**Background**

Canteens and sauce kitchens fry and reduce large batches that a cook now turns by hand with a shovel. The work is heavy, and food burns where the shovel misses. They want an automatic stir-fry cooking machine: a heated pot with a powered stirrer that tips to empty. Kitchen-equipment dealers sell it from a catalogue. We expect to build 150 a year.

We are a mid-sized maker of catering machinery with machining, sheet-metal, welding, polishing and assembly shops. Regional suppliers offer castings, forgings, mouldings, spinning, gears, heat treatment, coatings, hydraulics and electronics.

**Goals**

- Pot size 400 litres, batches up to 230 kg.
- Bring a full batch of watery sauce from 20 to 95 °C within 45 minutes.
- Hold the pot wall at any setting up to 250 °C.
- Leave no heated surface unscraped; stirring speed adjustable up to 30 rpm.
- Tip the pot through 90 degrees, slowly for sauce or within 30 seconds for dry food, into a trolley 500 mm high.
- Rim no higher than 1,250 mm, for loading by hand.
- One person removes the stirring tool for washing, without tools.

**Constraints**

- Supply 380 V, three phases and neutral, 50 Hz; connected load 44 kW. Most sites have no flue and no gas line.
- Floor space 3.2 x 2.5 m and ceiling 3.0 m, in every working position with service doors shut.
- Empty mass at most 1,000 kg, for goods lifts.
- Ten batches a day, 300 days a year, in steam and grease, with a daily low-pressure wash.
- Nothing may fall when power or oil pressure fails.
- Electrical equipment to IEC 60204-1.
- Price aim: 20,000 dollars ex works.

# The design

**What the batch asks for**

Heating 230 kg of watery food by 75 K takes 230 x 4.19 x 75 = 72 MJ. At 36 kW that is 33 minutes, or 39 if 85 % reaches the food. So the generator may draw 38 kW, of which an estimated 95 % or 36 kW reaches the coil, and 6 kW is left for everything else.

The pot is estimated at 245 kg. With its batch, 475 kg must be tipped, with a stirrer hanging in the way.

**Heat without a flue**

1. *Induction, with a 40 kW coil under the bowl.* Clamped resistance elements would have to pass 38 kW through about 0.9 m², across an imperfect contact. They would run much hotter than the wall and answer slowly. Induction heats the wall itself.
2. *The bowl is 5 mm magnetic stainless steel 430.* The parts around it are non-magnetic 304. Three thermocouples, one at the bottom and two on the wall, hold it to 250 °C.

**Scraping a bowl without a dead spot**

3. *The bowl is a sphere of 580 mm radius, and the scraper's shaft crosses the upright orbit axis at its centre.* The blades then keep their distance from the wall at every angle. A single upright anchor would barely move the food at its own centre.
4. *The shaft leans 19 degrees.* The blades sweep about 8 to 47 degrees around it, so the orbit covers the bowl from its lowest point to 66 degrees. The coil ends at 55.
5. *Bevel gears of 37 and 14 teeth spin the scraper.* They share no factor, so the track repeats only after 14 orbits.
6. *Three PTFE blades trail on sprung hinges.* Each edge follows the wall 7 mm out and 26 mm in, which takes up the errors of a spun bowl. The springs press with about 105 N each.

**Getting the stirrer out under a 3 m ceiling**

7. *The head hangs from an arched arm that swings back 75 degrees.* With a straight vertical lift, the scraper would have to clear the pot's rear edge, which swings up to about 2,070 mm. That needs some 1.5 m of lift and puts the arm's top near 3.2 m. The swinging arm stays below about 2,560 mm.
8. *The gearmotor stands in the arm's column and drives the head by chain.* It weighs 60 kg. On the head it would add 60 x 9.81 x 0.925 = 540 N m to the estimated 1,200 N m of lifting torque. The cylinder gives 1,348 mm² x 6 MPa x 0.188 m = 1,520 N m, so it would be overloaded.
9. *A folded rib closes the arch into a box.* The lid is only screwed on and adds little against the scraper's twist.

**Tipping forward into a trolley**

10. *The pot pivots 635 mm ahead of its axis, 700 mm up.* A pivot under the pot's middle at that height would swing the spout into the floor. Here the lip ends 577 mm up, in front of the frame.
11. *Two hydraulic cylinders tip it.* The load is 475 x 9.81 x 0.635 = 2,960 N m. Two 50 mm pistons at 60 bar on a lever of 179 mm give 4,200 N m before friction. The level pot is the worst place: the load's arm then shrinks, and the lever is never shorter.
12. *The same cylinder, 50/28 x 500, also lifts the arm.* Three electric actuators would each need a drive and a brake. One small pump serves all three cylinders, one spare fits everywhere, and pilot check valves hold the load. That serves the price aim. All three lie beside or behind the pot, not above the food.
13. *Each pivot is a hardened 30 mm pin in two greased bronze bushes.* At 7.1 kN a side the pressure is 7,100 / (2 x 30 x 30) = 3.9 MPa, modest for 3,000 tips a year.

**Stirring torque**

14. *A 2.2 kW motor drives through a 23:1 reducer and sprockets of 16 and 30 teeth.* That gives 14.7 x 43.1 x 0.87 = 550 N m at 33 rpm, and 825 N m for a minute. At a friction of 0.2 the blades take about 60 N m; the rest is for the food. The chain's peak pull is 825 / 0.1215 = 6.8 kN.
15. *Taper roller bearings carry both shafts*, 50 mm in the head and 40 mm on the scraper. Ground spacers set their play. A stall bends the 40 mm journal with an estimated 350 MPa, so its 420 bar is tempered to 800 MPa. Its fatigue in daily stirring, with the notch of the 0.8 mm shoulder fillet, has still to be worked out.

**A frame that is also the cable duct**

16. *The frame is 80 mm square stainless tube.* The side rails have 4 mm walls, as the cylinders bend them with about 2.7 kN m behind the braces: 94 MPa. Tube and sheet keep the mass down and need no castings.
17. *The tilt cylinders' hoses and the near conduit run inside the rails.* The conduits climb the braces and hang in a loose bow to the tilt arms. The coil's leads have a conduit of their own on the far side.

**Making 150 a year**

- Bowl and bottom cover: spun, as 150 a year don't pay for press tools. Spinning asks for round shapes and a generous knuckle, here 40 mm.
- Skins of cabinet, arm and shell: laser-cut 1.5 to 3 mm sheet, folded or rolled. Shell, collar and band are halves, as a full ring is longer than a 3 m sheet.
- Frame: sawn tube, TIG welded. The sleeves are welded into the loose posts and bored there; a bar through both then lines up the posts.
- Carrier and cheeks: plasma-cut plate, then machined.
- Shafts, housings and pins: turned; head shaft, scraper spindle and pivot pins are then ground.
- Gears: milled, case hardened.
- Blades: milled from PTFE sheet.
- Bought: cylinders, power pack, gearmotor, chain, bearings, seals, coil, generator, inverter, PLC, switchgear, feet.

**Assembly and service**

1. Weld the frame, cabinet and cheeks; fit the feet.
2. Weld the shell with its tilt arms. Fit fans and coil, then bolt in the bowl.
3. Hoist the pot onto its posts; pin it and its cylinders.
4. Build the head, hang it in the arm, add gearmotor, chain and lid, then couple the scraper with its ball lock pin.
5. Drop the arm's shaft into the open cheeks, bolt on its bearings and pin the lift cylinder.
6. Install power pack, generator and panel through the door openings, lay hoses and cables, then hang the doors.
7. Set the switches and the generator's limit of 38 kW, and bleed the oil.

Nipples grease pivots, gears and head bearings. The pot's fans come off from below on one plate.

**Check against the brief**

- 400 litres: met, to the rim. With its rim at 1,105 mm the pot would hold only 367 litres. The collar stands 35 mm higher, which adds 3.14 x 5.5² x 0.35 = 33 litres for some 5 kg. To the spout's floor it holds 296; above that the food stands in the spout too, whose lip lies at 1,161 mm.
- 230 kg batch: met. As watery sauce it stands about 70 mm below the spout's floor.
- Heating in 45 minutes: about 39 by estimate; to be tested.
- Wall at 250 °C: to be tested. PTFE leaves little margin above it, so the cut-out trips at 260.
- Heated surface scraped: met by geometry. A full batch stands some 60 mm above the blades' reach, on unheated wall.
- 30 rpm: met, 33. Torque in stiff paste: to be tested. The pot is open while the scraper turns, and nothing keeps a hand out. A guard over the rim that stops the head when opened has to be designed.
- Tipping 90 degrees in 30 s: met, 90 / 4 = 22.5 s at the top setting of 4 degrees a second. Slowly for sauce: met, from 0.2 degrees a second, which pours about 2.3 litres a second. At 90 degrees the collar lies level, so the last sauce needs a hand scraper; the buyer has yet to be asked whether that will do.
- 500 mm trolley: met, lip at 577 mm.
- Rim at 1,250 mm: met, 1,140; the spout's corners reach about 1,208.
- Tool-free removal by one person: missed. The lock pin needs no tool, but the scraper weighs an estimated 17 kg and must be held over the pot with the arm part raised, and could drop as the pin is drawn. A cradle on the pot's rim must carry it then and guide it 95 mm down the shaft's slant, clear of its socket. The arm's height for this, the cradle's grip on the bow and its seat on the rim have to be worked out, then tested.
- No flue: met. 44 kW: not shown, as the estimate below leaves only 1.1 kW; to be measured. The nameplates add up to 40 + 2.2 + 1.5 + 0.2 = 43.9 kW, but losses come on top. So the generator is set to draw 38 kW at most. With both motors at 80 % the whole machine then draws 38 + 2.2 / 0.8 + 1.5 / 0.8 + 0.3 = 42.9 kW. The pump stands still while the head turns, which leaves room for the stirrer's minute of overload. With 36 kW at the coil a batch takes 72,000 / (36 x 0.85 x 60) = 39 minutes.
- Space: met, about 2.88 x 2.27 m and 2.56 m high. The raised arm reaches 0.6 m behind the cabinet.
- 1,000 kg: not shown. The estimate is 790 to 910 kg, without the parts still missing; to be weighed with them.
- Duty: to be tested. Daily wash: missed at the fans' inlets. The louvres alone won't stand a direct jet, which could wet live parts. So a baffle is welded behind those of cabinet, doors and arm: a folded tray, open only at its top. A jet that climbs the louvres' slope of 63 degrees meets it at most 175 mm above the panel's middle, and the tray reaches 180; the water runs back out by the lowest louvres. The tray's mouth of 174 x 25 = 4,350 mm² is narrower than the louvres' 6,100, so the cooling has to be tested with the baffles in place. The console has no room for one; its outlet filter is of class IP55, made for jets. The fans draw their air from below: those of cabinet, console and arm through IP54 filters, made for splashes only, the pot's two through bare slots. These inlets need shields, which have to be designed.
- Nothing falls: missed for a burst hose. Check valves hold pot and arm when power or pump fails, but they sit in the power pack, so a hose that bursts lets its load down. Counterbalance valves must replace them, on the cylinders themselves, at both ports; pilot check valves there, with their throttles left in the pack, would let a sinking load down in jerks. The valves' place on the swinging barrels, their pilot lines and settings and the hoses' new runs have to be worked out.
- IEC 60204-1: lockable main switch and emergency stop are fitted; to be tested.
- Price: not costed. Suppliers' quotes and shop hours have to be added up against the 20,000 dollars before release. One cylinder size, spinning and cut sheet serve it.

**Before release**

The model that follows doesn't have the scraper's cradle, the counterbalance valves, the rim's guard or the fans' shields yet. All four hold up its release.

design.py (build123d, millimetres) builds the pieces and their assembly, and ends with product, the parts list, where each made piece names the folder of its shop programs. Its other words: bodies: what moves as one, the first standing still; joins: how the copies of a body hold; joints: a tree, each at 0 in the pose drawn; stops: copies that meet at the end of a range; loops: pins that close a linkage; couples: gears, screws, belts and cables; followers: pushed along until they touch; springs: their two ends; cables: drawn only; order: each copy with the way it comes from, and how far; show: about six seconds of the product at work; planet: wheels on a carrier; carries: the load of its use; yearly: how many are made in a year; spec: the ratings, loads, sizes and flows of such a product; drives: what moves each axis; tools: tool points with their payload; unit: two parts of one bought reducer or screw. Part 1 of 5:

FILE: design.py
"""Automatic stir-fry cooking machine: a 400 litre induction wok with a planetary scraper, hydraulic pot tilt and a lifting arm."""

from math import acos, asin, atan, atan2, cos, degrees, pi, radians, sin, sqrt, tan

from build123d import *


# ---------------------------------------------------------------- frame
TUBE, WALL, TUBE_R = 80, 3, 4  # square tube of the frame
RAIL_WALL = 4  # the tilt cylinders bend the side rails with 2.7 kN m
FRAME_Z = 100  # clearance under the frame
RAIL_TOP = FRAME_Z + TUBE
RAIL_Y = 880
HALF_W = RAIL_Y + TUBE / 2
FRONT_X = -675
CROSS_X = -417
CAP = 3  # plates that close the tubes
EDGE_BREAK, THIN_BREAK = 0.5, 0.3  # ground at 45 degrees on the cut edges that a hand meets; the smaller on sheet under 2 mm
DIAGONAL_X, DIAGONAL_ANGLE = -626, 30
BRACE_X, BRACE_LEAN = -395, 26.5
FOOT_X = (-522, 945)
FOOT_PAD, FOOT_PLATE, FOOT_PLATE_T = 105, 60, 12
OVAL_L, OVAL_W = 150, 54  # hoses and cables run inside the rails
OVAL_X = (495, 865)  # the second opening lies inside the cabinet
RAIL_DRAIN_D, RAIL_DRAIN_X = 12, (-640, 680, 1100)  # wash water leaves the rails through their undersides
UPRIGHT_X, UPRIGHT_W, UPRIGHT_Z, UPRIGHT_H, UPRIGHT_T = -486, 74, 360, 430, 10
LIMIT_Z, LIMIT_HOLES, LIMIT_HUB, LIMIT_SWING = 715, ((-9, -20), (9, 20)), 52, 35
TAB_L, TAB_W, TAB_T, TAB_Y, TAB_Z, TAB_SENSOR = 36, 30, 8, 14, 650, 22  # on the far post; the fork passes its pot-up switch sideways

# ---------------------------------------------------------------- cabinet and console
CAB_X0, CAB_X1, CAB_TOP = 715, 1135, 935
CAB_X, CAB_L = (CAB_X0 + CAB_X1) / 2, CAB_X1 - CAB_X0
SKIN = 1.5
CAB_Y = HALF_W + SKIN
STUD = 40  # square tube of the cabinet's frame
STUD_X = (CAB_X0 + SKIN + STUD / 2, CAB_X1 - SKIN - STUD / 2)
STUD_Y = (-HALF_W + STUD / 2, -200, 200, HALF_W - STUD / 2)
STUD_TOP = CAB_TOP - SKIN - STUD
FLOOR_T, FLOOR_W, BAY_Y = 5, 600, 530  # the generator and the power pack each stand in a bay
UNIT_X, UNIT_HOLES = 970, (140, 470)
BAY_FAN_Y, BAY_FLOOR_Z = 130, RAIL_TOP - TUBE_R  # two fans between the bays blow the generator's heat out through the louvres
RIB_NOSE = 40  # ribs take the lift cylinder's lugs to both cross members
RIB_ROOM = 2  # all round their tabs, for the scatter of the welded frame; the pad covers the slots
DOOR_W, DOOR_H, DOOR_D, DOOR_Z, DOOR_LAP = 600, 700, 18, 530, 15  # doors in the back
CONSOLE_DOOR_W = 370
HINGE_D, HINGE_L, HINGE_OUT, HINGE_SIDE, HINGE_PITCH = 14, 40, 11, 9, 500
LOCK_IN = 45
SEAL_W, SEAL_EDGE, SEAL_R = 10, 4, 14  # hollow door seals
LOUVRE_W, LOUVRE_H, LOUVRE_RIM, LOUVRE_HOLE = 220, 300, 12, 5.5  # louvred panels in the backs and doors
LOUVRE, LOUVRE_PITCH, LOUVRE_ROWS = (70, 14, 7), (85, 28), 9
BAFFLE_D, BAFFLE_TOP = 25, 180  # a jet that climbs the louvres' slope still meets the baffle, at 175 or lower
CAB_LOUVRE_Z, ARM_LOUVRE_Z = 620, 1225  # the arm's baffle needs air between its top and the column beam
GLAND_Y, CAB_GLAND_Z, ARM_GLAND_Z = 145, 820, 1190
HOSE_Y, HOSE_Z, HOSE_HOLE = 70, 410, 30
SENSOR_X, SENSOR_Y, SENSOR_GLAND = (850, 1060), 310, 12  # a gland for the cable of each arm switch
WAY_X, WAY_Z = 850, 854  # cable way from the control cabinet
CONSOLE_X0 = CAB_X0 + 2 * SKIN
CONSOLE_X, CONSOLE_W = (CONSOLE_X0 + CAB_X1) / 2, CAB_X1 - CONSOLE_X0 - 2 * SKIN
CONSOLE_Y, CONSOLE_TOP, CONSOLE_FLAT, CONSOLE_SLOPE = 1300, 1145, 1010, 28
CONSOLE_LIP = CONSOLE_TOP - (CONSOLE_Y - CONSOLE_FLAT) * tan(radians(CONSOLE_SLOPE))
SCREEN, SCREEN_AT = (192, 138), (-65, 50)
METER, METER_AT = 68, (125, 50)
BUTTON_HOLE, BUTTON_V, STOP_U, BUTTON_U = 22.3, -95, -150, (-80, -25, 30, 85, 140)
MAINS_AT, MAINS_GLAND = (1200, 140), 40
ISOLATOR_AT, ISOLATOR, ISOLATOR_PLATE, ISOLATOR_HOLES, ISOLATOR_SHAFT = (1020, 1010), (90, 100, 70), (88, 8), 68, 13  # lockable main switch in the console's side
FILTER_H, FILTER_FLANGE = 12, 2  # filters under the fans and behind the console's louvres
CONSOLE_FAN_AT, CONSOLE_LOUVRE_AT = (815, 1195), (1110, 780)  # a fan in the floor and louvres in the side cool the inverter
PANEL_X, PANEL_Z, PANEL_W, PANEL_H, PANEL_T, BOSS_D, BOSS_H = CAB_X, 515, 330, 600, 4, 25, 20  # mounting plate of the controls
PANEL_HOLES = (300, 570)
DEVICES = {  # across, up, width, height, depth
    "breaker": (-105, 185, 108, 150, 75), "contactor": (0, 185, 85, 125, 120), "supply": (105, 185, 60, 125, 100),
    "inverter": (-105, -15, 100, 185, 150), "starter": (-10, 0, 45, 125, 95), "relay": (40, 0, 23, 100, 110),
    "plc": (95, -195, 130, 90, 75), "branch": (0, -195, 54, 85, 70), "terminals": (-95, -215, 130, 50, 45)}
EAR = 6  # a device's screws lie this far beyond its body
BOARD_AT, BOARD_W, BOARD_H, BOARD_T, BOARD_HOLES, STANDOFF = (112, 0), 80, 110, 1.6, (70, 100), 10
BOARD_SUPPLY, BOARD_VALVES, BOARD_INPUTS = (-24, 48), (8, 48), (4, -48)  # its screw terminals
EARTH_AT, FRAME_EARTH, POT_EARTH, ARM_EARTH = (-60, -272), (1000, 160), (255, 890), (-150, 1330)  # each has a bolt or stud of its own
REST_D, REST_W, REST_Z = 40, 150, 812  # the pot's tab lies on this rest; the shell swings past it with 13 mm to spare
CHEEK_Y, CHEEK_T, CHEEK_H, CHEEK_SLOT = 205, 15, 207, 50
CHEEK_TAB, SLOT_PLAY, PLASMA_PLAY = 330, 0.4, 2  # a tab stands on the cabinet's frame
ARM_SWITCHES, SWITCH_EAR = ((780, 1000), (1217, 1028)), 36  # the arm's side covers the first when down, the second from 74 degrees on

# ---------------------------------------------------------------- pot tilt
TILT_X, TILT_Z, TILT_RANGE = FRONT_X + TUBE / 2, 700, 90
POST_TOP = TILT_Z + TUBE / 2
SLEEVE_D, SLEEVE_L, BUSH_D, BUSH_L, BUSH_FLANGE, BUSH_LIP = 55, 84, 36, 30, 46, 2
SLEEVE_SEAT = SLEEVE_D + 0.2
PIVOT_D, PIVOT_HEAD, PIN_D, PIN_HEAD, HEAD_H = 30, 38, 25, 35, 6
PIN_PLAY, PIVOT_PLAY, CLIP_PLAY = 0.3, 0.1, 0.3  # in laser-cut holes, in the bushes, behind a circlip
PIVOT_GROOVE, PIN_GROOVE = (28.6, 1.6), (23.9, 1.3)  # DIN 471
BEAM_W, BEAM_H, BEAM_Z = 90, 70, 800  # tube of the tilt arms
BEAM_X0, BEAM_X1, BEAM_MITRE = -685, 115, 17
WEDGE_X, WEDGE_ANGLE, WEDGE_T = -226, 24, 3
FORK_W, FORK_Z, LUG_T = 105, 650, 8
EYE_W, EYE_GAP, EYE_NECK = 60, 62, 38  # the lugs stand over the walls of the tubes
ROD_PIN, BASE_PIN = (-322, 689), (262, 251)  # one closed cylinder apart: the pistons bottom as the tab lands, and can't pull it onto its rest
BASE_LUG_W, BASE_LUG_R, ROD_LUG_R, ROD_LUG_BACK = 76, 30, 28, 50
PAD_L, PAD_W = 98, BEAM_W
CONDUIT_X, CONDUIT_OUT, SOCKET_WALL, SOCKET_H = -490, 15, 5, 20
CONDUIT, CONDUIT_D = 28.5, 32  # the near conduit and the thread of its gland
COIL_CONDUIT, COIL_CONDUIT_D, COIL_WAY = 34.5, 40, (790, 230)  # the coil's leads have the far side to themselves
LONG_THREAD = 25  # the plastic glands reach through socket and wall, and keep the leads off the steel
BEAM_WINDOW = (-40, 130, 44)  # the leads turn from the tube into the pot
BORE, ROD, BARREL, CLOSED, STROKE = 50, 28, 63, 730, 500  # one size of cylinder does all three jobs
PORTS, PORT_H, ELBOW_H, ELBOW_L = (70, 575), 52, 52, 70

# ---------------------------------------------------------------- pot
MOUTH_R, RIM_Z, BOWL_T = 550, 1140, 5  # the pot holds 400 litres to this rim
CENTRE_Z, BOWL_R, KNUCKLE = 1135, 580, 40  # the bowl is a sphere about the point where the head's two axes cross
BOWL_Z, COLLAR_Z = CENTRE_Z - BOWL_R, 970
WELL_D = 20
SEAM = 0.1  # root gap of butt welds
SHELL_R, SHELL_T, SHELL_Z, SHELL_TOP = 640, 3, 440, 954
BAND_H, BAND_HOLE, BAND_SCREW_Z, BAND_SCREWS = 32, 6.6, 936, (45, 90, 135)
BAND_GAP, BAND_SLOT = 3, 14  # room for the scatter of two rolled rings; a washer packs the gap at each bolt
RING_R, RING_TOP = SHELL_R + BAND_GAP + SHELL_T, SHELL_TOP + SHELL_T
HOOD_R, HOOD_W, HOOD_Z, HOOD_H, HOOD_T, HOOD_GAP = 719, 268, 740, 152, 2, 0.2
VENT_W, VENT_H, VENT_STEP, VENTS = 14, 100, 2.6, 7  # slots behind each hood
VENT_Z, VENT_ANGLES = HOOD_Z + HOOD_H / 2, [a + (k - (VENTS - 1) / 2) * VENT_STEP for a in (45, 135) for k in range(VENTS)]
LEAD_HOLE = 40
CONE_R, CONE_Z, CONE_T, CONE_RIM, CONE_BEND, CONE_HOLE = 300, 205, 1.5, 20, 12, 440
FAN, FAN_H, FAN_HOLES, FAN_X, FAN_PLATE_D, FAN_PLATE_T, FAN_PLATE_SCREW_R = 120, 38, 105, 110, 505, 3, 237  # the plate comes off from below
SPOUT_Z, SPOUT_ANGLE, SPOUT_W, SPOUT_L, SPOUT_H, SPOUT_T = 1030, 33, 320, 240, 60, 3
POT_TAB_X, POT_TAB_W, POT_TAB_T = 705, 120, 20
BLANKET, FORMER, WIRE, COIL_ARC, COIL_RIM = 15, 6, 12, 58, 600  # insulation and coil under the bowl
COIL_Z, COIL_SCREW_R, COIL_LUGS = 811, 580, (0, 60, 120, 180, 240, 300)
COIL_LUG_R, COIL_LUG_W, COIL_LUG_T = 560, 50, 8
WALL_SENSOR_ARCS, WALL_SENSOR, WALL_SENSOR_L = (33.5, 51.5), 10, 40  # sprung thermocouples touch the heated wall between the turns

# ---------------------------------------------------------------- arm
LIFT_X, LIFT_Z, LIFT_RANGE = 1057, 1063, 75
ARM_Y, ARM_T, ARM_Z, NOSE_Z, ARM_TOP, ARCH_R = 185, 3, 985, 1541, 1736, 290
ARM_IN = ARM_Y - ARM_T
LID_T, LID_RIM, LID_GAP, LID_BAR_X, LID_BAR, LID_SCREW_Y = 2, 12, 0.5, (200, 1105), (30, 8), 140
DECK_T, DECK_X = 12, 200
DECK_TOP = NOSE_Z + DECK_T
ARM_RIB_X, ARM_RIB_Z, ARM_RIB_LEAN = 220, 1645, 40  # a rib under the chain closes the arch into a box against the scraper's twist
ARM_RIB_T, ARM_RIB_BEND, ARM_RIB_VENT = 2, 3, 6
PARK_R, PARK_Z = 131, 1523  # the park switch senses the planet's bolt
SHAFT_D, SHAFT_L, DOUBLER, DOUBLER_T = 40, 520, 130, 10
UCF_SIDE, UCF_BOLTS, UCF_T = 130, 102, 16  # flanged bearing unit 208
LIFT_PIN_X, LIFT_TOP_Z, LIFT_BASE_Z, LIFT_LUG_H = 1245, 1509, 285, 120
ARM_PAD_H, CAB_PAD_W, CAB_PAD_H = 150, 440, 260
STOP_X, STOP_Z, STOP_L, STOP_W, STOP_T, GUSSET_H = 668, 1028, 68, 100, 12, 40
STOP_BACKING_H, COLUMN_BEAM = 120, (50, 150)  # they take the stop and the lift lugs to the arm's sides
LEDGE_Z, LEDGE_L, LEDGE_W, PLATE_T = 1588, 300, 40, 12  # the gearmotor hangs on a slotted plate
MOTOR_Z = LEDGE_Z + PLATE_T
MOTOR_PLATE, MOTOR_SLOTS = (280, 356), (210, 2 * ARM_IN - LEDGE_W)
REDUCER_RATIO, REDUCER_L, REDUCER_SPIGOT, REDUCER_BOLTS, REDUCER_SHAFT = 23, 200, 200, 230, 45  # cycloidal reducer, size 4
MOTOR_BOLTS, MOTOR_SPIGOT, MOTOR_SHAFT, MOTOR_L = 215, 180, 28, 312  # IEC 100L B5
MOTOR_BOLT_ANGLES, WASHER_12_T = (45, 135, 225, 315), 2.5  # washers bridge the wide holes of its aluminium flange
PITCH, ROLLER, LINKS, SMALL_TEETH, LARGE_TEETH = 25.4, 15.88, 96, 16, 30  # roller chain 16B-1
HUB_Z, HUB_L, TOOTH_W, CHAIN_Z = 1640, 75, 16, 1682

# ---------------------------------------------------------------- head
LEAN = 19  # of the scraper shaft
MODULE, SUN_TEETH, PLANET_TEETH, SHIFT, BACKLASH, FACE = 5, 37, 14, 0.2, 0.4, 24
PLANET_CONE = atan(sin(radians(LEAN)) / (SUN_TEETH / PLANET_TEETH + cos(radians(LEAN))))
SUN_CONE = radians(LEAN) - PLANET_CONE
SUN_Z, PLANET_S = 1511, 385  # large ends; sizes that end in _S run up the slanted axis from the bowl's centre
SUN_BORE, SUN_SCREW_R, SPIGOT_H = 100, 62, 5
HOUSING_D, HOUSING_FLANGE, HOUSING_FLANGE_T, HOUSING_NECK, HOUSING_BORE, HOUSING_SCREW_R, HOUSING_TOP = 145, 196, 15, 115, 80, 86, 1622
MAIN_BEARING = (50, 90, 21.75, 20, 17)  # 30210: bore, outside, width, cone, cup
MAIN_ROLLERS = (1.5, 9.4, 20, 15.996, 14.12, -127.99, 143.474)  # by its data sheet: corner, roller, count, raceway, lean, apex, apex to roller
MAIN_LOW_Z, MAIN_HIGH_Z = 1521, 1625  # backs of the two cones
MAIN_SEAL, LOCKNUT, SPROCKET_SEAT = (70, 90, 10), (45, 65, 10), 40
DRUM_R, DRUM_Z, DRUM_T = 170, 1440, 2
CARRIER_T, CARRIER_SCREW_L, DOWEL_L = 20, 35, 32  # the carrier takes the scraper's side force through the quill's weld
V_RING, RIM_BORE, RIM_T = (320, 333, 8), 310, 6  # a V-ring on the drum's rim seals against the deck: seat, outside, fitted height
DRUM_H = NOSE_Z - V_RING[2] - DRUM_Z
DRAIN_X, DRAIN_D, DRAIN_L = -140, 12, 10
NIPPLE, GEAR_GREASE_R, MAIN_GREASE_Z, SPIN_GREASE_S = 8, 88, 1590, 280  # M8 x 1 nipples for the gears and the two pairs of bearings
CARRIER_TOP = DRUM_Z + CARRIER_T
FLANGE_D, FLANGE_H, PILOT_D, CARRIER_SCREW_R, CARRIER_SCREWS, DOWEL_ANGLE, DOWEL = 85, 30, 30, 31, (0, 60, 120, 240, 300), 180, 10
SPIN_BEARING = (40, 68, 19, 19, 14.5)  # 32008; a stall at the drive's peak bends the journal with 350 MPa
SPIN_ROLLERS = (1, 6.6, 22, 13.856, 12.358, -114.304, 126.157)
SPIN_LOW_S, SPIN_HIGH_S = 193, 338
SPIN_SEAL, SEAL_IN = (50, 68, 8), 2  # one in each end of the quill
QUILL_D, QUILL_BORE, QUILL_S, QUILL_TOP_S, QUILL_RING, QUILL_RING_H = 76, 60, 177, 351, 84, 13
PLANET_BORE, PLANET_HUB, PLANET_LOW_S, PLANET_TOP_S = 32, 48, 355, 393
COUPLING_D, COUPLING_S, COUPLING_TOP_S, COUPLING_FLOOR_S = 60, 57, 175, 155
CROSS_PIN, CROSS_PIN_S, CROSS_HOLE = 12, 80, 12.1  # a ball lock pin frees the scraper without a tool
SPIGOT_D, SPIGOT_TOP_S, STEM_HEAD_D, STEM_HEAD_S = 48, 152, 54, -65
STEM_D, STEM_WALL, STEM_S = 50, 6, -432
STEM_BORE = STEM_D - 2 * STEM_WALL
STEM_SPIGOT = STEM_BORE - 0.3
STEM_TOP_S, STEM_BEVEL, STEM_BACKING = -140, 5, 10  # the tube is butt welded to its head through the whole wall, over a backing spigot
PLUG_D, PLUG_H = 80, 10
ANCHOR_R, ANCHOR_T, ANCHOR_ARC = (455, 520), 12, (-43, 43)  # the bow's two arms balance each other's drag
BLADES = (-36, -12, 27)  # middles, from the slanted axis
# Each blade trails on a hinge of its own. The pin lies level with the middle of the blade's face: the food's pressure leaves it down, a lump at its edge lifts it.
BLADE_PIN, BLADE_PIN_L, BLADE_PIN_R, BLADE_PIN_BACK, TRAIL = 16, 95, 540, 14.5, 60  # the pin lies behind the bow, and the blade behind the pin
BLADE_SWING = (-8, 25)  # the edge follows the bowl 7 mm out and 26 mm in
SPLIT_PIN, SPLIT_PIN_END = 4, 6
BOW_LUG_GAP, BOW_LUG_H, EAR_T, EAR_PLAY, EAR_R = 57, 70, 6, 0.5, 15
BLADE_T, BLADE_ARC, BLADE_BEVEL, BLADE_IN = 10, 22, 9, 505
BLADE_BACK = ANCHOR_T / 2 + BLADE_PIN_BACK + TRAIL
BLADE_R = sqrt(BOWL_R ** 2 - (BLADE_BACK + BLADE_T - BLADE_BEVEL) ** 2) - 0.2
BLADE_SCREW_R, BLADE_SCREW_STEP, BLADE_HOLE, BLADE_SLOT = 530, 7.5, 12.5, 19  # at 250 C the PTFE grows 2.1 mm from bolt to bolt
SPACER_D, SPACER_BORE, SPACER_L = 12, 8.5, BLADE_T + 0.4  # the bolts clamp steel on steel, and the blade has room to swell
HOLDER_R, HOLDER_T, STRIP_W, STRIP_T = 550, 4, 40, 3
SPRING_WIRE, SPRING_COILS, SPRING_L, SPRING_LEGS, SPRING_PRELOAD = 5, 7, 48, (40, 75), 36  # 0.18 N m a degree: 105 N on each blade
SPRING_R = BLADE_PIN_BACK - SPRING_WIRE / 2
PROBE_X, PROBE_Z, PROBE_TOP, PROBE_BOSS, PROBE_ARM_H, PROBE_ARM_T = 213, 1303, 1365, 22, 46, 8
MAIN_JOURNAL, SPIN_JOURNAL = MAIN_BEARING[0] + 0.015, SPIN_BEARING[0] + 0.015  # m5
MAIN_SLIDE, SPIN_SLIDE = MAIN_BEARING[0] - 0.01, SPIN_BEARING[0] - 0.01  # h6: the upper cones slide on, and are clamped against their spacers
MAIN_SPACER, SPIN_SPACER = (60, 4.5), (48.3, 3.6)  # tube and wall; their ground length sets the bearings' play
RELIEF, RELIEF_RAMP, SHOULDER_R = 1, 3, 0.8  # the shafts are thinner between their seats
MAIN_SEAT, SPIN_SEAT = MAIN_BEARING[1] - 0.025, SPIN_BEARING[1] - 0.025  # N7
WASHER_T, COUNTERSINK = 6, 22.4
CARRIER_R, QUILL_SEAT, MAIN_NECK, THREAD_RELIEF = DRUM_R - DRUM_T - 0.1, QUILL_D + 0.2, MAIN_HIGH_Z - 4, (42.6, 3)
# blind holes: size, depth, drill, the drill's depth
SUN_TAP, END_TAP, CARRIER_TAP, PLANET_TAP = (8, 20, 6.8, 26), (12, 24, 10.2, 31), (10, 21, 8.5, 26), (10, 23, 8.5, 29)
PROBE_TAP, WELL_TAP, DOWEL_HOLE = (12, 18, 10.2, 25), (8, 14, 6.8, 20), (DOWEL, 16.5, DOWEL - 0.2, 17)

BASE = (Align.CENTER, Align.CENTER, Align.MIN)
HANG = (Align.CENTER, Align.CENTER, Align.MAX)
CORNER = (Align.MIN, Align.MIN)
X, Y, Z = Vector(1, 0, 0), Vector(0, 1, 0), Vector(0, 0, 1)


def sind(a):
    return sin(radians(a))


def cosd(a):
    return cos(radians(a))


def tand(a):
    return tan(radians(a))


def polar(r, a):
    return r * cosd(a), r * sind(a)


def grid(w, h):
    return [(i * w / 2, j * h / 2) for j in (-1, 1) for i in (-1, 1)]


def six(r, first=30):
    return [polar(r, first + 60 * k) for k in range(6)]


def at(origin, z=Z, x=X):
    """A place: where a piece's origin lies, and the ways of its z and x."""
    return Plane(origin=origin, x_dir=x, z_dir=z).location


def to_shell(start, angle):
    """How far it is from start to the pot's shell, heading that many degrees off +y."""
    along = start[0] * sind(angle) + start[1] * cosd(angle)
    return -along - sqrt(along ** 2 - start[0] ** 2 - start[1] ** 2 + SHELL_R ** 2)


def pitch_radius(teeth):
    return PITCH / 2 / sin(pi / teeth)


def chain_centres():
    """The distance between the sprockets at which the chain is taut."""
    centres = LINKS * PITCH / 3
    for _ in range(20):
        a = asin((pitch_radius(LARGE_TEETH) - pitch_radius(SMALL_TEETH)) / centres)
        centres = (LINKS - LARGE_TEETH * (0.5 + a / pi) - SMALL_TEETH * (0.5 - a / pi)) * PITCH / 2 / cos(a)
    return centres


MOTOR_X = chain_centres()
LUG_Y = (EYE_GAP + LUG_T) / 2


# ================================================================ shapes that many pieces share
def tube(w, h, length, start=0, end=0, wall=WALL):
    """Box section along z, its ends mitred across x."""
    with BuildPart() as piece:
        with BuildSketch(Plane.XY.offset(-2 * w)):
            RectangleRounded(w, h, TUBE_R - WALL + wall)
            RectangleRounded(w - 2 * wall, h - 2 * wall, TUBE_R - WALL, mode=Mode.SUBTRACT)
        extrude(amount=length + 4 * w)
        split(bisect_by=Plane((0, 0, 0), z_dir=(-sind(start), 0, cosd(start))), keep=Keep.TOP)
        split(bisect_by=Plane((0, 0, length), z_dir=(-sind(end), 0, cosd(end))), keep=Keep.BOTTOM)
    return piece.part


def plate(w, h, t, holes=(), r=0):
    """A flat rectangle on z = 0 with round holes (x, y, d)."""
    with BuildPart() as piece:
        with BuildSketch():
            RectangleRounded(w, h, r) if r else Rectangle(w, h)
            for x, y, d in holes:
                with Locations((x, y)):
                    Circle(d / 2, mode=Mode.SUBTRACT)
        extrude(amount=t)
    return piece.part


def turned(*outline, chamfers=None):
    """A round piece about z from its half section (diameter, z); chamfers: {corner's number: size}."""
    corners, points = [Vector(d / 2, z) for d, z in outline], []
    for k, corner in enumerate(corners):
        size = (chamfers or {}).get(k)
        points += [corner + (corners[j % len(corners)] - corner).normalized() * size for j in (k - 1, k + 1)] if size else [corner]
    with BuildPart() as piece:
        with BuildSketch(Plane.XZ):
            with BuildLine():
                Polyline(*points, close=True)
            make_face()
        revolve(axis=Axis.Z)
    return piece.part


def strip(points, t, r):
    """The section of a bent sheet: points run along its outside and turn left at each bend of inner radius r."""
    outer = [Vector(p) for p in points]
    lefts = [Z.cross((b - a).normalized()) for a, b in zip(outer, outer[1:])]
    inner = [p + (a + b) * (t / (1 + a.dot(b))) for p, a, b in zip(outer, lefts[:1] + lefts, lefts + lefts[-1:])]
    with BuildSketch(mode=Mode.PRIVATE) as section:
        with BuildLine():
            FilletPolyline(*outer, radius=r + t)
            FilletPolyline(*inner, radius=r)
            Line(outer[0], inner[0])
            Line(outer[-1], inner[-1])
        make_face()
    face = section.sketch.face()
    return face if face.normal_at().Z > 0 else -face


def sector(r0, r1, a0, a1):
    """Part of a ring, as a face."""
    with BuildSketch(mode=Mode.PRIVATE) as section:
        with BuildLine():
            for r in (r0, r1):
                ThreePointArc(polar(r, a0), polar(r, (a0 + a1) / 2), polar(r, a1))
            for a in (a0, a1):
                Line(polar(r0, a), polar(r1, a))
        make_face()
    face = section.sketch.face()
    return face if face.normal_at().Z > 0 else -face


def outline(*points):
    """A polygon, whichever way round its corners are listed."""
    face = Face(Wire.make_polygon([Vector(p) for p in points]))
    return face if face.normal_at().Z > 0 else -face


def rolled(r, t, height, arc=180):
    """A strip rolled to the inner radius r, from +x round by +y; its ends leave the gap for their weld."""
    gap = degrees(SEAM / 2 / r)
    with BuildPart() as piece:
        with BuildSketch():
            add(sector(r, r + t, gap, arc - gap))
        extrude(amount=height)
    return piece.part


def radial(r, angle, z):
    """A place on a round wall, z pointing outward and x up."""
    return at((*polar(r, angle), z), (*polar(1, angle), 0), Z)


def blind(d, depth, drill=None, drilled=None):
    """The room of a tapped or reamed hole that runs down from z = 0, with its drill's deeper bore."""
    drill, drilled = drill or d, drilled or depth
    steps = [(d, -depth), (drill, -depth)] if drill != d else []
    return turned((0, 0), (d, 0), *steps, (drill, -drilled), (0, -drilled - drill / 2 / tand(70)))


def lug(left, right, height, r):
    """A clevis plate: its pin's hole at the origin, its foot from left to right at y = -height."""
    feet, touches = [Vector(left, -height), Vector(right, -height)], []
    for foot, side in zip(feet, (-1, 1)):
        touches.append(Vector(*polar(r, degrees(atan2(foot.Y, foot.X) + side * acos(r / foot.length)))))
    with BuildPart() as piece:
        with BuildSketch():
            with BuildLine():
                Polyline(touches[0], *feet, touches[1])
                ThreePointArc(touches[1], (0, r), touches[0])
            make_face()
            Circle((PIN_D + PIN_PLAY) / 2, mode=Mode.SUBTRACT)
        extrude(amount=LUG_T, dir=Z)
    return piece.part


def clevis_pin(d, head, head_h, grip, groove, groove_w):
    """A headed pin that hangs from z = 0, with the groove of its DIN 471 circlip."""
    lip = -grip - CLIP_PLAY
    return turned((0, head_h), (head, head_h), (head, 0), (d, 0), (d, lip), (groove, lip), (groove, lip - groove_w), (d, lip - groove_w),
                  (d, lip - groove_w - 4), (0, lip - groove_w - 4), chamfers={1: 1, 8: 1})


# ================================================================ frame
RAIL_X0 = FRONT_X + CAP
BRACE_L = (BRACE_X - FRONT_X - TUBE) / sind(BRACE_LEAN)
DIAGONAL_L = (CROSS_X - TUBE / 2 - DIAGONAL_X) / sind(DIAGONAL_ANGLE)
FOOT_HOLE = 18


def make_side_rail():
    """Along z from its front end; +y is its top."""
    with BuildPart() as rail:
        add(tube(TUBE, TUBE, CAB_X1 - SKIN - RAIL_X0, wall=RAIL_WALL))
        with BuildSketch(Plane.XZ.offset(-TUBE / 2)):
            with Locations(*[(0, x - RAIL_X0) for x in OVAL_X]):
                SlotOverall(OVAL_L, OVAL_W, rotation=90)
        extrude(amount=2 * RAIL_WALL, mode=Mode.SUBTRACT)
        with BuildSketch(Plane.XZ.offset(TUBE / 2)):
            with Locations(*[(0, x - RAIL_X0) for x in FOOT_X]):
                Circle(FOOT_HOLE / 2)
            with Locations(*[(0, x - RAIL_X0) for x in RAIL_DRAIN_X]):
                Circle(RAIL_DRAIN_D / 2)
        extrude(amount=-2 * RAIL_WALL, mode=Mode.SUBTRACT)
    return rail.part


def make_cross_member():
    return tube(TUBE, TUBE, 2 * RAIL_Y - TUBE)


def make_spine():
    return tube(TUBE, TUBE, CAB_X0 + SKIN - CROSS_X - TUBE / 2)


def make_diagonal():
    return tube(TUBE, TUBE, DIAGONAL_L, DIAGONAL_ANGLE, DIAGONAL_ANGLE - 90)


def make_post():
    with BuildPart() as post:
        add(tube(TUBE, TUBE, POST_TOP - CAP - RAIL_TOP))
        with Locations(at((0, 0, TILT_Z - RAIL_TOP), Y)):
            Cylinder(SLEEVE_SEAT / 2, 2 * TUBE, mode=Mode.SUBTRACT)
    return post.part


def make_brace():
    return tube(TUBE, TUBE, BRACE_L, -BRACE_LEAN, 90 - BRACE_LEAN)


def make_tube_cap():
    return plate(TUBE, TUBE, CAP, r=TUBE_R)


def make_foot_plate():
    return plate(FOOT_PLATE, FOOT_PLATE, FOOT_PLATE_T, [(0, 0, 16)], r=6)  # tapped M16


def make_pivot_sleeve():
    half = SLEEVE_L / 2
    return turned((BUSH_D, -half), (SLEEVE_D, -half), (SLEEVE_D, half), (BUSH_D, half), chamfers={0: 1, 1: 0.5, 2: 0.5, 3: 1})


def make_pivot_bush():
    seat, bore = BUSH_D + 0.08, PIVOT_D
    return turned((bore, -BUSH_L), (seat, -BUSH_L), (seat, 0), (BUSH_FLANGE, 0), (BUSH_FLANGE, BUSH_LIP), (bore, BUSH_LIP), chamfers={0: 0.5, 1: 0.8, 5: 0.8})


PIVOT_GRIP, PIN_GRIP = BEAM_W + 2 * LUG_T, EYE_GAP + 2 * LUG_T
GREASE_DEPTH = HEAD_H + PIVOT_GRIP / 2


def make_pivot_pin():
    with BuildPart() as pin:
        add(clevis_pin(PIVOT_D - PIVOT_PLAY, PIVOT_HEAD, HEAD_H, PIVOT_GRIP, *PIVOT_GROOVE))
        with Locations((0, 0, HEAD_H)):
            add(blind(8, 10, 7, GREASE_DEPTH + 3), mode=Mode.SUBTRACT)  # grease nipple M8 x 1
        with Locations(at((0, 0, HEAD_H - GREASE_DEPTH), Y)):
            Cylinder(2, 2 * PIVOT_D, mode=Mode.SUBTRACT)  # leads the grease between the bushes
    return pin.part


def make_cylinder_pin():
    return clevis_pin(PIN_D, PIN_HEAD, HEAD_H, PIN_GRIP, *PIN_GROOVE)


def make_base_lug():
    return lug(-BASE_LUG_W / 2, BASE_LUG_W / 2, BASE_PIN[1] - RAIL_TOP, BASE_LUG_R)


def make_switch_upright():
    return plate(UPRIGHT_W, UPRIGHT_H, UPRIGHT_T, [(x, LIMIT_Z - UPRIGHT_Z - UPRIGHT_H / 2 + y, 4) for x, y in LIMIT_HOLES], r=3)  # tapped M4


def make_switch_tab():
    return plate(TAB_L, TAB_W, TAB_T, [(TAB_L / 2 - TAB_SENSOR, 0, 12)])  # tapped M12 x 1


# ================================================================ cabinet
def make_cabinet_stud():
    return tube(STUD, STUD, STUD_TOP - RAIL_TOP)


def make_cabinet_rail():
    return tube(STUD, STUD, 2 * HALF_W)


def make_cabinet_tie():
    return tube(STUD, STUD, STUD_X[1] - STUD_X[0] - STUD)


def make_cabinet_floor():
    return plate(CAB_L - 2 * SKIN - 4, FLOOR_W, FLOOR_T, [(UNIT_X - CAB_X + x, y, 9) for x, y in grid(*UNIT_HOLES)])


def fan_grille():
    """The slots under a fan, and the holes of its two screws."""
    with BuildSketch(mode=Mode.PRIVATE) as slots:
        for k in range(-5, 6):
            with Locations((10 * k, 0)):
                SlotOverall(round(2 * sqrt(57 ** 2 - (10 * k) ** 2)) - 4, 6, rotation=90)
        with Locations(*fan_screws()):
            Circle(4.5 / 2)
    return slots.sketch


def fan_screws():
    return grid(FAN_HOLES, FAN_HOLES)[::3]


def make_bay_floor():
    """Closes the cabinet's underside between the two bays."""
    with BuildPart() as floor:
        with BuildSketch():
            Rectangle(CAB_L - 2 * SKIN - 2 * TUBE, 2 * BAY_Y - FLOOR_W)
            with Locations((0, -BAY_FAN_Y), (0, BAY_FAN_Y)):
                add(fan_grille(), mode=Mode.SUBTRACT)
        extrude(amount=SKIN)
    return floor.part


def make_cabinet_rib():
    """Drawn as it stands; its tab reaches through the cabinet's back to the pad."""
    front, back, low, high = CAB_X0 + STUD, CAB_X1 - SKIN, LIFT_BASE_Z - LIFT_LUG_H / 2, LIFT_BASE_Z + LIFT_LUG_H / 2
    with BuildPart() as rib:
        with BuildSketch():
            add(outline((front, RAIL_TOP), (back, RAIL_TOP), (back, low), (CAB_X1, low), (CAB_X1, high), (back - TUBE, high), (front, RAIL_TOP + RIB_NOSE)))
        extrude(amount=LUG_T)
    return rib.part


def make_rest_rail():
    return tube(STUD, STUD, STUD_Y[2] - STUD_Y[1] - STUD)  # behind the foot of the pot's rest


def make_cabinet_skin():
    """Front and both ends in one sheet; its origin is the middle of the front's lower edge."""
    depth = CAB_L - SKIN
    with BuildPart() as skin:
        with BuildSketch():
            add(strip([(depth, CAB_Y), (0, CAB_Y), (0, -CAB_Y), (depth, -CAB_Y)], SKIN, SKIN))
        extrude(amount=CAB_TOP - SKIN - FRAME_Z)
        with Locations((0, 0, 0), (0, -RAIL_Y - 2, 0), (0, RAIL_Y + 2, 0)):
            Box(4 * SKIN + 2, TUBE + 5, TUBE + 0.5, align=BASE, mode=Mode.SUBTRACT)  # notches for the spine and the rails
        with BuildSketch(Plane.XZ.offset(-CAB_Y)):
            with Locations((WAY_X - CAB_X0, WAY_Z - FRAME_Z)):
                SlotOverall(OVAL_L, OVAL_W)
        extrude(amount=2 * SKIN, mode=Mode.SUBTRACT)
        with Locations(at((0, COIL_WAY[0], COIL_WAY[1] - FRAME_Z), -X, Y)):
            Hole((COIL_CONDUIT_D + 0.4) / 2, SKIN)
    return skin.part


def make_cabinet_top():
    with BuildPart() as top:
        add(plate(CAB_L, 2 * CAB_Y, SKIN, [(x - CAB_X, SENSOR_Y, SENSOR_GLAND + 0.3) for x in SENSOR_X], r=2))
        with GridLocations(1, 2 * CHEEK_Y - CHEEK_T, 1, 2):
            Box(CHEEK_TAB + PLASMA_PLAY, CHEEK_T + SLOT_PLAY, SKIN, align=BASE, mode=Mode.SUBTRACT)
    return top.part


def louvre_screws():
    return grid(LOUVRE_W - 2 * LOUVRE_RIM, LOUVRE_H - 2 * LOUVRE_RIM)


def louvre_window():
    """The opening behind a louvre panel, and the holes of its screws."""
    with BuildSketch(mode=Mode.PRIVATE) as window:
        RectangleRounded(LOUVRE_W - 4 * LOUVRE_RIM, LOUVRE_H - 4 * LOUVRE_RIM, 6)
        with Locations(*louvre_screws()):
            Circle(LOUVRE_HOLE / 2)
    return window.sketch


def make_cabinet_back():
    """x runs across the machine, y is the height above the floor."""
    with BuildPart() as back:
        with BuildSketch():
            with Locations((-CAB_Y, FRAME_Z)):
                Rectangle(2 * CAB_Y, CAB_TOP - SKIN - FRAME_Z, align=CORNER)
            with Locations((-BAY_Y, DOOR_Z), (BAY_Y, DOOR_Z)):
                RectangleRounded(DOOR_W - 2 * DOOR_LAP, DOOR_H - 2 * DOOR_LAP, 6, mode=Mode.SUBTRACT)
            with Locations((0, CAB_LOUVRE_Z)):
                add(louvre_window(), mode=Mode.SUBTRACT)
            with Locations((-LUG_Y, LIFT_BASE_Z), (LUG_Y, LIFT_BASE_Z)):
                Rectangle(LUG_T + 2 * RIB_ROOM, LIFT_LUG_H + 2 * RIB_ROOM, mode=Mode.SUBTRACT)
            with Locations((-GLAND_Y, CAB_GLAND_Z), (GLAND_Y, CAB_GLAND_Z)):
                Circle(25.4 / 2, mode=Mode.SUBTRACT)
            with Locations((-HOSE_Y, HOSE_Z), (HOSE_Y, HOSE_Z)):
                Circle(HOSE_HOLE / 2, mode=Mode.SUBTRACT)
        extrude(amount=SKIN)
    return back.part


def louvre_places():
    return [(side * LOUVRE_PITCH[0] / 2, (row - (LOUVRE_ROWS - 1) / 2) * LOUVRE_PITCH[1]) for row in range(LOUVRE_ROWS) for side in (-1, 1)]


def make_louvre_panel():
    length, width, height = LOUVRE
    with BuildPart() as hood:
        with BuildSketch(Plane.YZ):
            add(outline((-width / 2, 0), (width / 2, 0), (-width / 2, height)))
        extrude(amount=length / 2, both=True)
        with BuildSketch(Plane.XZ):
            add(outline((-length / 2, 0), (length / 2, 0), (length / 2 - height, height), (height - length / 2, height)))
        extrude(amount=width, both=True, mode=Mode.INTERSECT)
    with BuildPart() as panel:
        add(plate(LOUVRE_W, LOUVRE_H, SKIN, [(x, y, LOUVRE_HOLE) for x, y in louvre_screws()]))
        with Locations(*[(x, y, SKIN) for x, y in louvre_places()]):
            add(hood.part)
        with Locations(*louvre_places()):
            add(hood.part, mode=Mode.SUBTRACT)
    return panel.part


def make_louvre_baffle():
    """A tray behind a louvre panel, open at its top; z = 0 is the inside of the sheet that it is welded to."""
    half, low = (size / 2 - 2 * LOUVRE_RIM + 1 + SKIN for size in (LOUVRE_W, LOUVRE_H))
    with BuildPart() as baffle:
        with BuildSketch(Plane.XZ.offset(-BAFFLE_TOP)):
            add(strip([(-half, 0), (-half, -BAFFLE_D - SKIN), (half, -BAFFLE_D - SKIN), (half, 0)], SKIN, SKIN))
        extrude(amount=BAFFLE_TOP + low)
        with Locations((0, SKIN / 2 - low, -BAFFLE_D / 2)):
            Box(2 * (half - SKIN), SKIN, BAFFLE_D)
    return baffle.part


def door(width, louvred=False):
    """A pan whose rims lie on z = 0; its lock is at +x."""
    with BuildPart() as pan:
        for plane, across, along in ((Plane.XZ, width, DOOR_H), (Plane.YZ, DOOR_H, width)):
            with BuildSketch(plane):
                add(strip([(across / 2, 0), (across / 2, DOOR_D), (-across / 2, DOOR_D), (-across / 2, 0)], SKIN, SKIN))
            extrude(amount=along / 2 - 2 * SKIN, both=True)
        with BuildSketch(Plane.XY.offset(DOOR_D)):
            with Locations((width / 2 - LOCK_IN, 0)):
                Circle(19.2 / 2)
                Rectangle(20, 16.2, mode=Mode.INTERSECT)  # cut-out of a 19 mm cam lock
            if louvred:
                add(louvre_window())
        extrude(amount=-SKIN, mode=Mode.SUBTRACT)
    return pan.part


def make_cabinet_door():
    return door(DOOR_W, louvred=True)


def make_console_door():
    return door(CONSOLE_DOOR_W)


def make_cheek(switches=()):
    """Its origin is on the arm's pivot; the shaft drops into the slot."""
    with BuildPart() as cheek:
        with BuildSketch():
            with Locations((CAB_X0 - LIFT_X, CAB_TOP - LIFT_Z)):
                Rectangle(CAB_L, CHEEK_H, align=CORNER)
            with Locations((CAB_X - LIFT_X, CAB_TOP - LIFT_Z)):
                Rectangle(CHEEK_TAB, 2 * SKIN)
            for x, z in switches[1:]:
                with Locations(((CAB_X1 + x) / 2 - LIFT_X, z - LIFT_Z)):
                    SlotCenterToCenter(x - CAB_X1, SWITCH_EAR)
            with Locations((0, CHEEK_H / 2)):
                SlotCenterToCenter(CHEEK_H, CHEEK_SLOT, rotation=90, mode=Mode.SUBTRACT)
            with GridLocations(UCF_BOLTS, UCF_BOLTS, 2, 2):
                Circle(14 / 2, mode=Mode.SUBTRACT)  # tapped M14
            for x, z in switches:
                with Locations((x - LIFT_X, z - LIFT_Z)):
                    Circle(12 / 2, mode=Mode.SUBTRACT)  # tapped M12 x 1
        extrude(amount=CHEEK_T)
    return cheek.part


def make_far_cheek():
    return make_cheek(ARM_SWITCHES)


def make_pot_rest():
    return tube(REST_D, REST_W, RING_TOP - REST_Z - 2 * CAP)


def make_rest_cap():
    return plate(REST_D, REST_W, CAP, r=TUBE_R)


def make_cabinet_pad():
    return plate(CAB_PAD_W, CAB_PAD_H, LUG_T, r=8)


def make_lift_lug():
    return lug(-LIFT_LUG_H / 2, LIFT_LUG_H / 2, LIFT_PIN_X - CAB_X1 - LUG_T, BASE_LUG_R)


# ================================================================ control cabinet and console
CONSOLE_FACE = at((CAB_X, (CONSOLE_FLAT + CONSOLE_Y) / 2, (CONSOLE_TOP + CONSOLE_LIP) / 2), (0, sind(CONSOLE_SLOPE), cosd(CONSOLE_SLOPE)), -X)
CONSOLE_LINE = [(CONSOLE_Y, FRAME_Z), (CONSOLE_Y, CONSOLE_LIP), (CONSOLE_FLAT, CONSOLE_TOP), (CAB_Y, CONSOLE_TOP), (CAB_Y, CAB_TOP)]
CONSOLE_DOOR_X = CAB_X - 4


def make_console_side():
    with BuildPart() as side:
        with BuildSketch():
            add(outline(*CONSOLE_LINE[:4], (CAB_Y, FRAME_Z)))
            fillet(vertices().filter_by_position(Axis.Y, CAB_TOP, CONSOLE_TOP), 2 * SKIN)
        extrude(amount=SKIN)
    return side.part


def make_console_vent_side():
    with BuildPart() as side:
        add(make_console_side())
        with BuildSketch():
            with Locations(CONSOLE_LOUVRE_AT):
                add(louvre_window())
            with Locations(MAINS_AT):
                Circle((MAINS_GLAND + 0.4) / 2)
            with Locations(ISOLATOR_AT):
                Circle(ISOLATOR_SHAFT / 2)
                with GridLocations(ISOLATOR_HOLES, ISOLATOR_HOLES, 2, 2):
                    Circle(4.5 / 2)
        extrude(amount=SKIN, mode=Mode.SUBTRACT)
    return side.part


def make_console_hood():
    """Back, desk and front in one sheet, drawn where it stands."""
    with BuildPart() as hood:
        with BuildSketch(Plane.YZ.offset(CONSOLE_X0 + SKIN)):
            add(strip(CONSOLE_LINE, SKIN, SKIN))
        extrude(amount=CONSOLE_W)
        with BuildSketch(Plane(CONSOLE_FACE)):
            with Locations(SCREEN_AT):
                Rectangle(*SCREEN)
            with Locations(METER_AT):
                Rectangle(METER, METER)  # DIN 72 x 72 instrument
            with Locations(*[(u, BUTTON_V) for u in (STOP_U, *BUTTON_U)]):
                Circle(BUTTON_HOLE / 2)
        extrude(amount=-SKIN, mode=Mode.SUBTRACT)
        with BuildSketch(Plane.XZ.offset(-CONSOLE_Y)):
            with Locations((CONSOLE_DOOR_X, DOOR_Z)):
                RectangleRounded(CONSOLE_DOOR_W - 2 * DOOR_LAP, DOOR_H - 2 * DOOR_LAP, 6)
        extrude(amount=SKIN, mode=Mode.SUBTRACT)
    return hood.part


CONSOLE_FLOOR_Y = (CAB_Y + CONSOLE_Y - SKIN) / 2


def make_console_floor():
    with BuildPart() as floor:
        add(plate(CONSOLE_W, CONSOLE_Y - SKIN - CAB_Y, SKIN))
        with BuildSketch():
            with Locations((CONSOLE_FAN_AT[0] - CONSOLE_X, CONSOLE_FAN_AT[1] - CONSOLE_FLOOR_Y)):
                add(fan_grille())
        extrude(amount=SKIN, mode=Mode.SUBTRACT)
    return floor.part


def make_panel_boss():
    return turned((8, 0), (BOSS_D, 0), (BOSS_D, BOSS_H), (8, BOSS_H), chamfers={2: 0.5})  # tapped M8


def device_screws():
    return [(u, v + side * (h / 2 + EAR)) for u, v, _, h, _ in DEVICES.values() for side in (-1, 1)]


def board_screws():
    return [(BOARD_AT[0] + x, BOARD_AT[1] + y) for x, y in grid(*BOARD_HOLES)]


def make_mounting_plate():
    holes = [(x, y, 9) for x, y in grid(*PANEL_HOLES)] + [(x, y, 4) for x, y in device_screws()] + [(x, y, 3) for x, y in board_screws()]
    return plate(PANEL_W, PANEL_H, PANEL_T, holes + [(*EARTH_AT, 6.6)], r=5)  # tapped M4 and M3


def make_valve_board():
    return plate(BOARD_W, BOARD_H, BOARD_T, [(x, y, 3.2) for x, y in grid(*BOARD_HOLES)])


# ================================================================ pot
KNUCKLE_ANGLE = degrees(asin((MOUTH_R - KNUCKLE) / (BOWL_R - KNUCKLE)))
KNUCKLE_AT = Vector(MOUTH_R - KNUCKLE, BOWL_R - (BOWL_R - KNUCKLE) * cosd(KNUCKLE_ANGLE))


def on_bowl(r, angle):
    """A point at r from the bowl's centre, so many degrees up from the bottom, measured from the bowl's lowest point."""
    return Vector(r * sind(angle), BOWL_R - r * cosd(angle))


BOWL_ZONES = 12  # rings of the one sphere


def make_bowl():
    wall, ends = [], []
    for t in (0, BOWL_T):
        hole, rim = degrees(asin(WELL_D / 2 / (BOWL_R + t))), (MOUTH_R + t, COLLAR_Z - BOWL_Z)
        points = [on_bowl(BOWL_R + t, hole + (KNUCKLE_ANGLE - hole) * k / 2 / BOWL_ZONES) for k in range(2 * BOWL_ZONES + 1)]
        knuckle = [KNUCKLE_AT + Vector(*polar(KNUCKLE + t, a)) for a in (KNUCKLE_ANGLE - 90, KNUCKLE_ANGLE / 2 - 45, 0)]
        wall += [*[ThreePointArc(*points[2 * k:2 * k + 3]) for k in range(BOWL_ZONES)], ThreePointArc(*knuckle), Line(knuckle[-1], rim)]
        ends.append((points[0], rim))
    wall += [Line(a, b) for a, b in zip(*ends)]
    with BuildPart() as bowl:
        revolve(Plane.XZ * Face(Wire.combine([line.edge() for line in wall])[0]), Axis.Z, clean=False)
    return bowl.part


WELL_H = 20


def make_sensor_well():
    """Closes the bowl's centre; the thermocouple screws into it from below."""
    with BuildPart() as well:
        add(turned((0, -WELL_H), (30, -WELL_H), (30, 0), (WELL_D - 0.1, 0), (WELL_D - 0.1, BOWL_T), (0, BOWL_T), chamfers={1: 0.5}))
        with Locations(at((0, 0, -WELL_H), -Z)):
            add(blind(*WELL_TAP), mode=Mode.SUBTRACT)
    return well.part


def make_rear_collar():
    return rolled(MOUTH_R, BOWL_T, RIM_Z - COLLAR_Z)


NOTCH_ANGLE = degrees(asin((SPOUT_W / 2 - SPOUT_T) / (MOUTH_R + BOWL_T)))


def make_front_collar():
    with BuildPart() as collar:
        add(make_rear_collar())
        with BuildSketch(Plane.XY.offset(SPOUT_Z - COLLAR_Z)):
            add(sector(MOUTH_R - 10, MOUTH_R + 20, 90 - NOTCH_ANGLE, 90 + NOTCH_ANGLE))
        extrude(amount=RIM_Z - SPOUT_Z, mode=Mode.SUBTRACT)
    return collar.part


def make_spout():
    """x runs out along its floor from the collar, z is square to the floor."""
    half, r = SPOUT_W / 2, MOUTH_R + BOWL_T
    back = r - sqrt(r ** 2 - (half - SPOUT_T) ** 2)  # how far the collar falls away at the walls
    rise = RIM_Z - SPOUT_Z
    top = (rise * sind(SPOUT_ANGLE) - back * cosd(SPOUT_ANGLE), rise * cosd(SPOUT_ANGLE) + back * sind(SPOUT_ANGLE))
    root = (SPOUT_T * sind(SPOUT_ANGLE) - back) / cosd(SPOUT_ANGLE)
    with BuildPart() as spout:
        with BuildSketch(Plane.YZ.offset(root)):
            add(strip([(-half, 2 * SPOUT_H), (-half, -SPOUT_T), (half, -SPOUT_T), (half, 2 * SPOUT_H)], SPOUT_T, SPOUT_T))
        extrude(amount=SPOUT_L - root)
        with BuildSketch(Plane.XZ):
            add(outline((root, -SPOUT_T), (SPOUT_L, -SPOUT_T), (SPOUT_L, SPOUT_H), top, (root, SPOUT_T)))
            fillet(vertices().group_by(Axis.X)[-1].sort_by(Axis.Y)[-1], 8)
        extrude(amount=SPOUT_W, both=True, mode=Mode.INTERSECT)
        with BuildSketch():
            with BuildLine():
                ThreePointArc((root, 2 * SPOUT_T - half), (0, 0), (root, half - 2 * SPOUT_T))
                Line((root, 2 * SPOUT_T - half), (root, half - 2 * SPOUT_T))
            make_face()
        extrude(amount=2 * SPOUT_T, both=True, mode=Mode.SUBTRACT)
    return spout.part


def make_top_ring():
    return turned((2 * (MOUTH_R + BOWL_T), 0), (2 * RING_R, 0), (2 * RING_R, SHELL_T), (2 * (MOUTH_R + BOWL_T), SHELL_T))


def make_band():
    with BuildPart() as band:
        add(rolled(RING_R - SHELL_T, SHELL_T, BAND_H))
        with BuildSketch(*[Plane(radial(RING_R, a, BAND_SCREW_Z - SHELL_TOP + BAND_H)) for a in BAND_SCREWS]):
            SlotOverall(BAND_SLOT, BAND_HOLE, rotation=90)
        extrude(amount=2 * SHELL_T, both=True, mode=Mode.SUBTRACT)
    return band.part


LEAD_Z = BEAM_Z + BEAM_H / 2

def make_shell_half():
    with BuildPart() as shell:
        add(rolled(SHELL_R - SHELL_T, SHELL_T, SHELL_TOP - SHELL_Z))
        with Locations(*[radial(SHELL_R, a, BAND_SCREW_Z - SHELL_Z) for a in BAND_SCREWS]):
            Cylinder(BAND_HOLE / 2, 4 * SHELL_T, mode=Mode.SUBTRACT)
        with Locations(radial(SHELL_R, 90, LEAD_Z - SHELL_Z)):
            Cylinder(LEAD_HOLE / 2, 4 * SHELL_T, mode=Mode.SUBTRACT)
        with BuildSketch(*[Plane(radial(SHELL_R, a, VENT_Z - SHELL_Z)) for a in VENT_ANGLES]):
            SlotOverall(VENT_H, VENT_W)
        extrude(amount=2 * SHELL_T, both=True, mode=Mode.SUBTRACT)
    return shell.part


def make_vent_hood():
    """Open below; x points away from the pot's axis, which is its origin."""
    half, bend = HOOD_W / 2, 2 * HOOD_T
    heel = sqrt(SHELL_R ** 2 - (half - HOOD_T) ** 2)
    with BuildPart() as hood:
        with BuildSketch():
            add(strip([(heel, -half), (HOOD_R, -half), (HOOD_R, half), (heel, half)], HOOD_T, HOOD_T))
        extrude(amount=HOOD_H - bend)
        with BuildSketch(Plane.XZ):
            add(strip([(HOOD_R, 0), (HOOD_R, HOOD_H), (heel, HOOD_H)], HOOD_T, HOOD_T))
        extrude(amount=half - bend, both=True)
        reach = HOOD_R - bend - HOOD_T - heel  # the flanges close the corners for their welds
        with Locations((heel + reach / 2, 0, HOOD_H)):
            Box(reach, HOOD_W - 2 * HOOD_T - 2 * HOOD_GAP, HOOD_T, align=HANG)
        with Locations(*[(heel + reach / 2, side * (half - HOOD_T / 2), HOOD_H - bend) for side in (-1, 1)]):
            Box(reach, HOOD_T, HOOD_T - HOOD_GAP, align=BASE)
        with Locations((0, 0, HOOD_H)):
            Cylinder(SHELL_R, HOOD_T, align=HANG, mode=Mode.SUBTRACT)
    return hood.part


CONE_LINE = [(CONE_HOLE / 2, -CONE_T), (CONE_R, -CONE_T), (SHELL_R - SHELL_T - 0.2, SHELL_Z - CONE_Z - CONE_T - 4), (SHELL_R - SHELL_T - 0.2, SHELL_Z - CONE_Z + CONE_RIM)]


def make_bottom_cone():
    """z = 0 is the inside of its floor."""
    with BuildPart() as cone:
        with BuildSketch(Plane.XZ):
            add(strip(CONE_LINE, CONE_T, CONE_BEND))
        revolve(axis=Axis.Z)
        with Locations(*six(FAN_PLATE_SCREW_R)):
            Cylinder(BAND_HOLE / 2, 4 * CONE_T, mode=Mode.SUBTRACT)
    return cone.part


def make_fan_plate():
    with BuildPart() as grille:
        with BuildSketch():
            Circle(FAN_PLATE_D / 2)
            with Locations((-FAN_X, 0), (FAN_X, 0)):
                add(fan_grille(), mode=Mode.SUBTRACT)
            with Locations(*six(FAN_PLATE_SCREW_R)):
                Circle(BAND_HOLE / 2, mode=Mode.SUBTRACT)
        extrude(amount=FAN_PLATE_T)
    return grille.part


def make_coil_lug():
    """x is measured from the pot's axis."""
    with BuildPart() as shelf:
        with BuildSketch():
            with Locations((COIL_LUG_R, -COIL_LUG_W / 2)):
                Rectangle(SHELL_R - COIL_LUG_R, COIL_LUG_W, align=CORNER)
            Circle(SHELL_R - SHELL_T, mode=Mode.INTERSECT)
            with Locations((COIL_SCREW_R, 0)):
                Circle(8 / 2, mode=Mode.SUBTRACT)  # tapped M8
        extrude(amount=COIL_LUG_T)
    return shelf.part


def make_pot_tab():
    with BuildPart() as tab:
        Box(POT_TAB_W, POT_TAB_T, POT_TAB_X - MOUTH_R - BOWL_T, align=BASE)
    return tab.part


# ================================================================ tilt arms
BEAM_OUT, BEAM_IN = -RAIL_Y - BEAM_W / 2, -RAIL_Y + BEAM_W / 2  # faces of the near arm
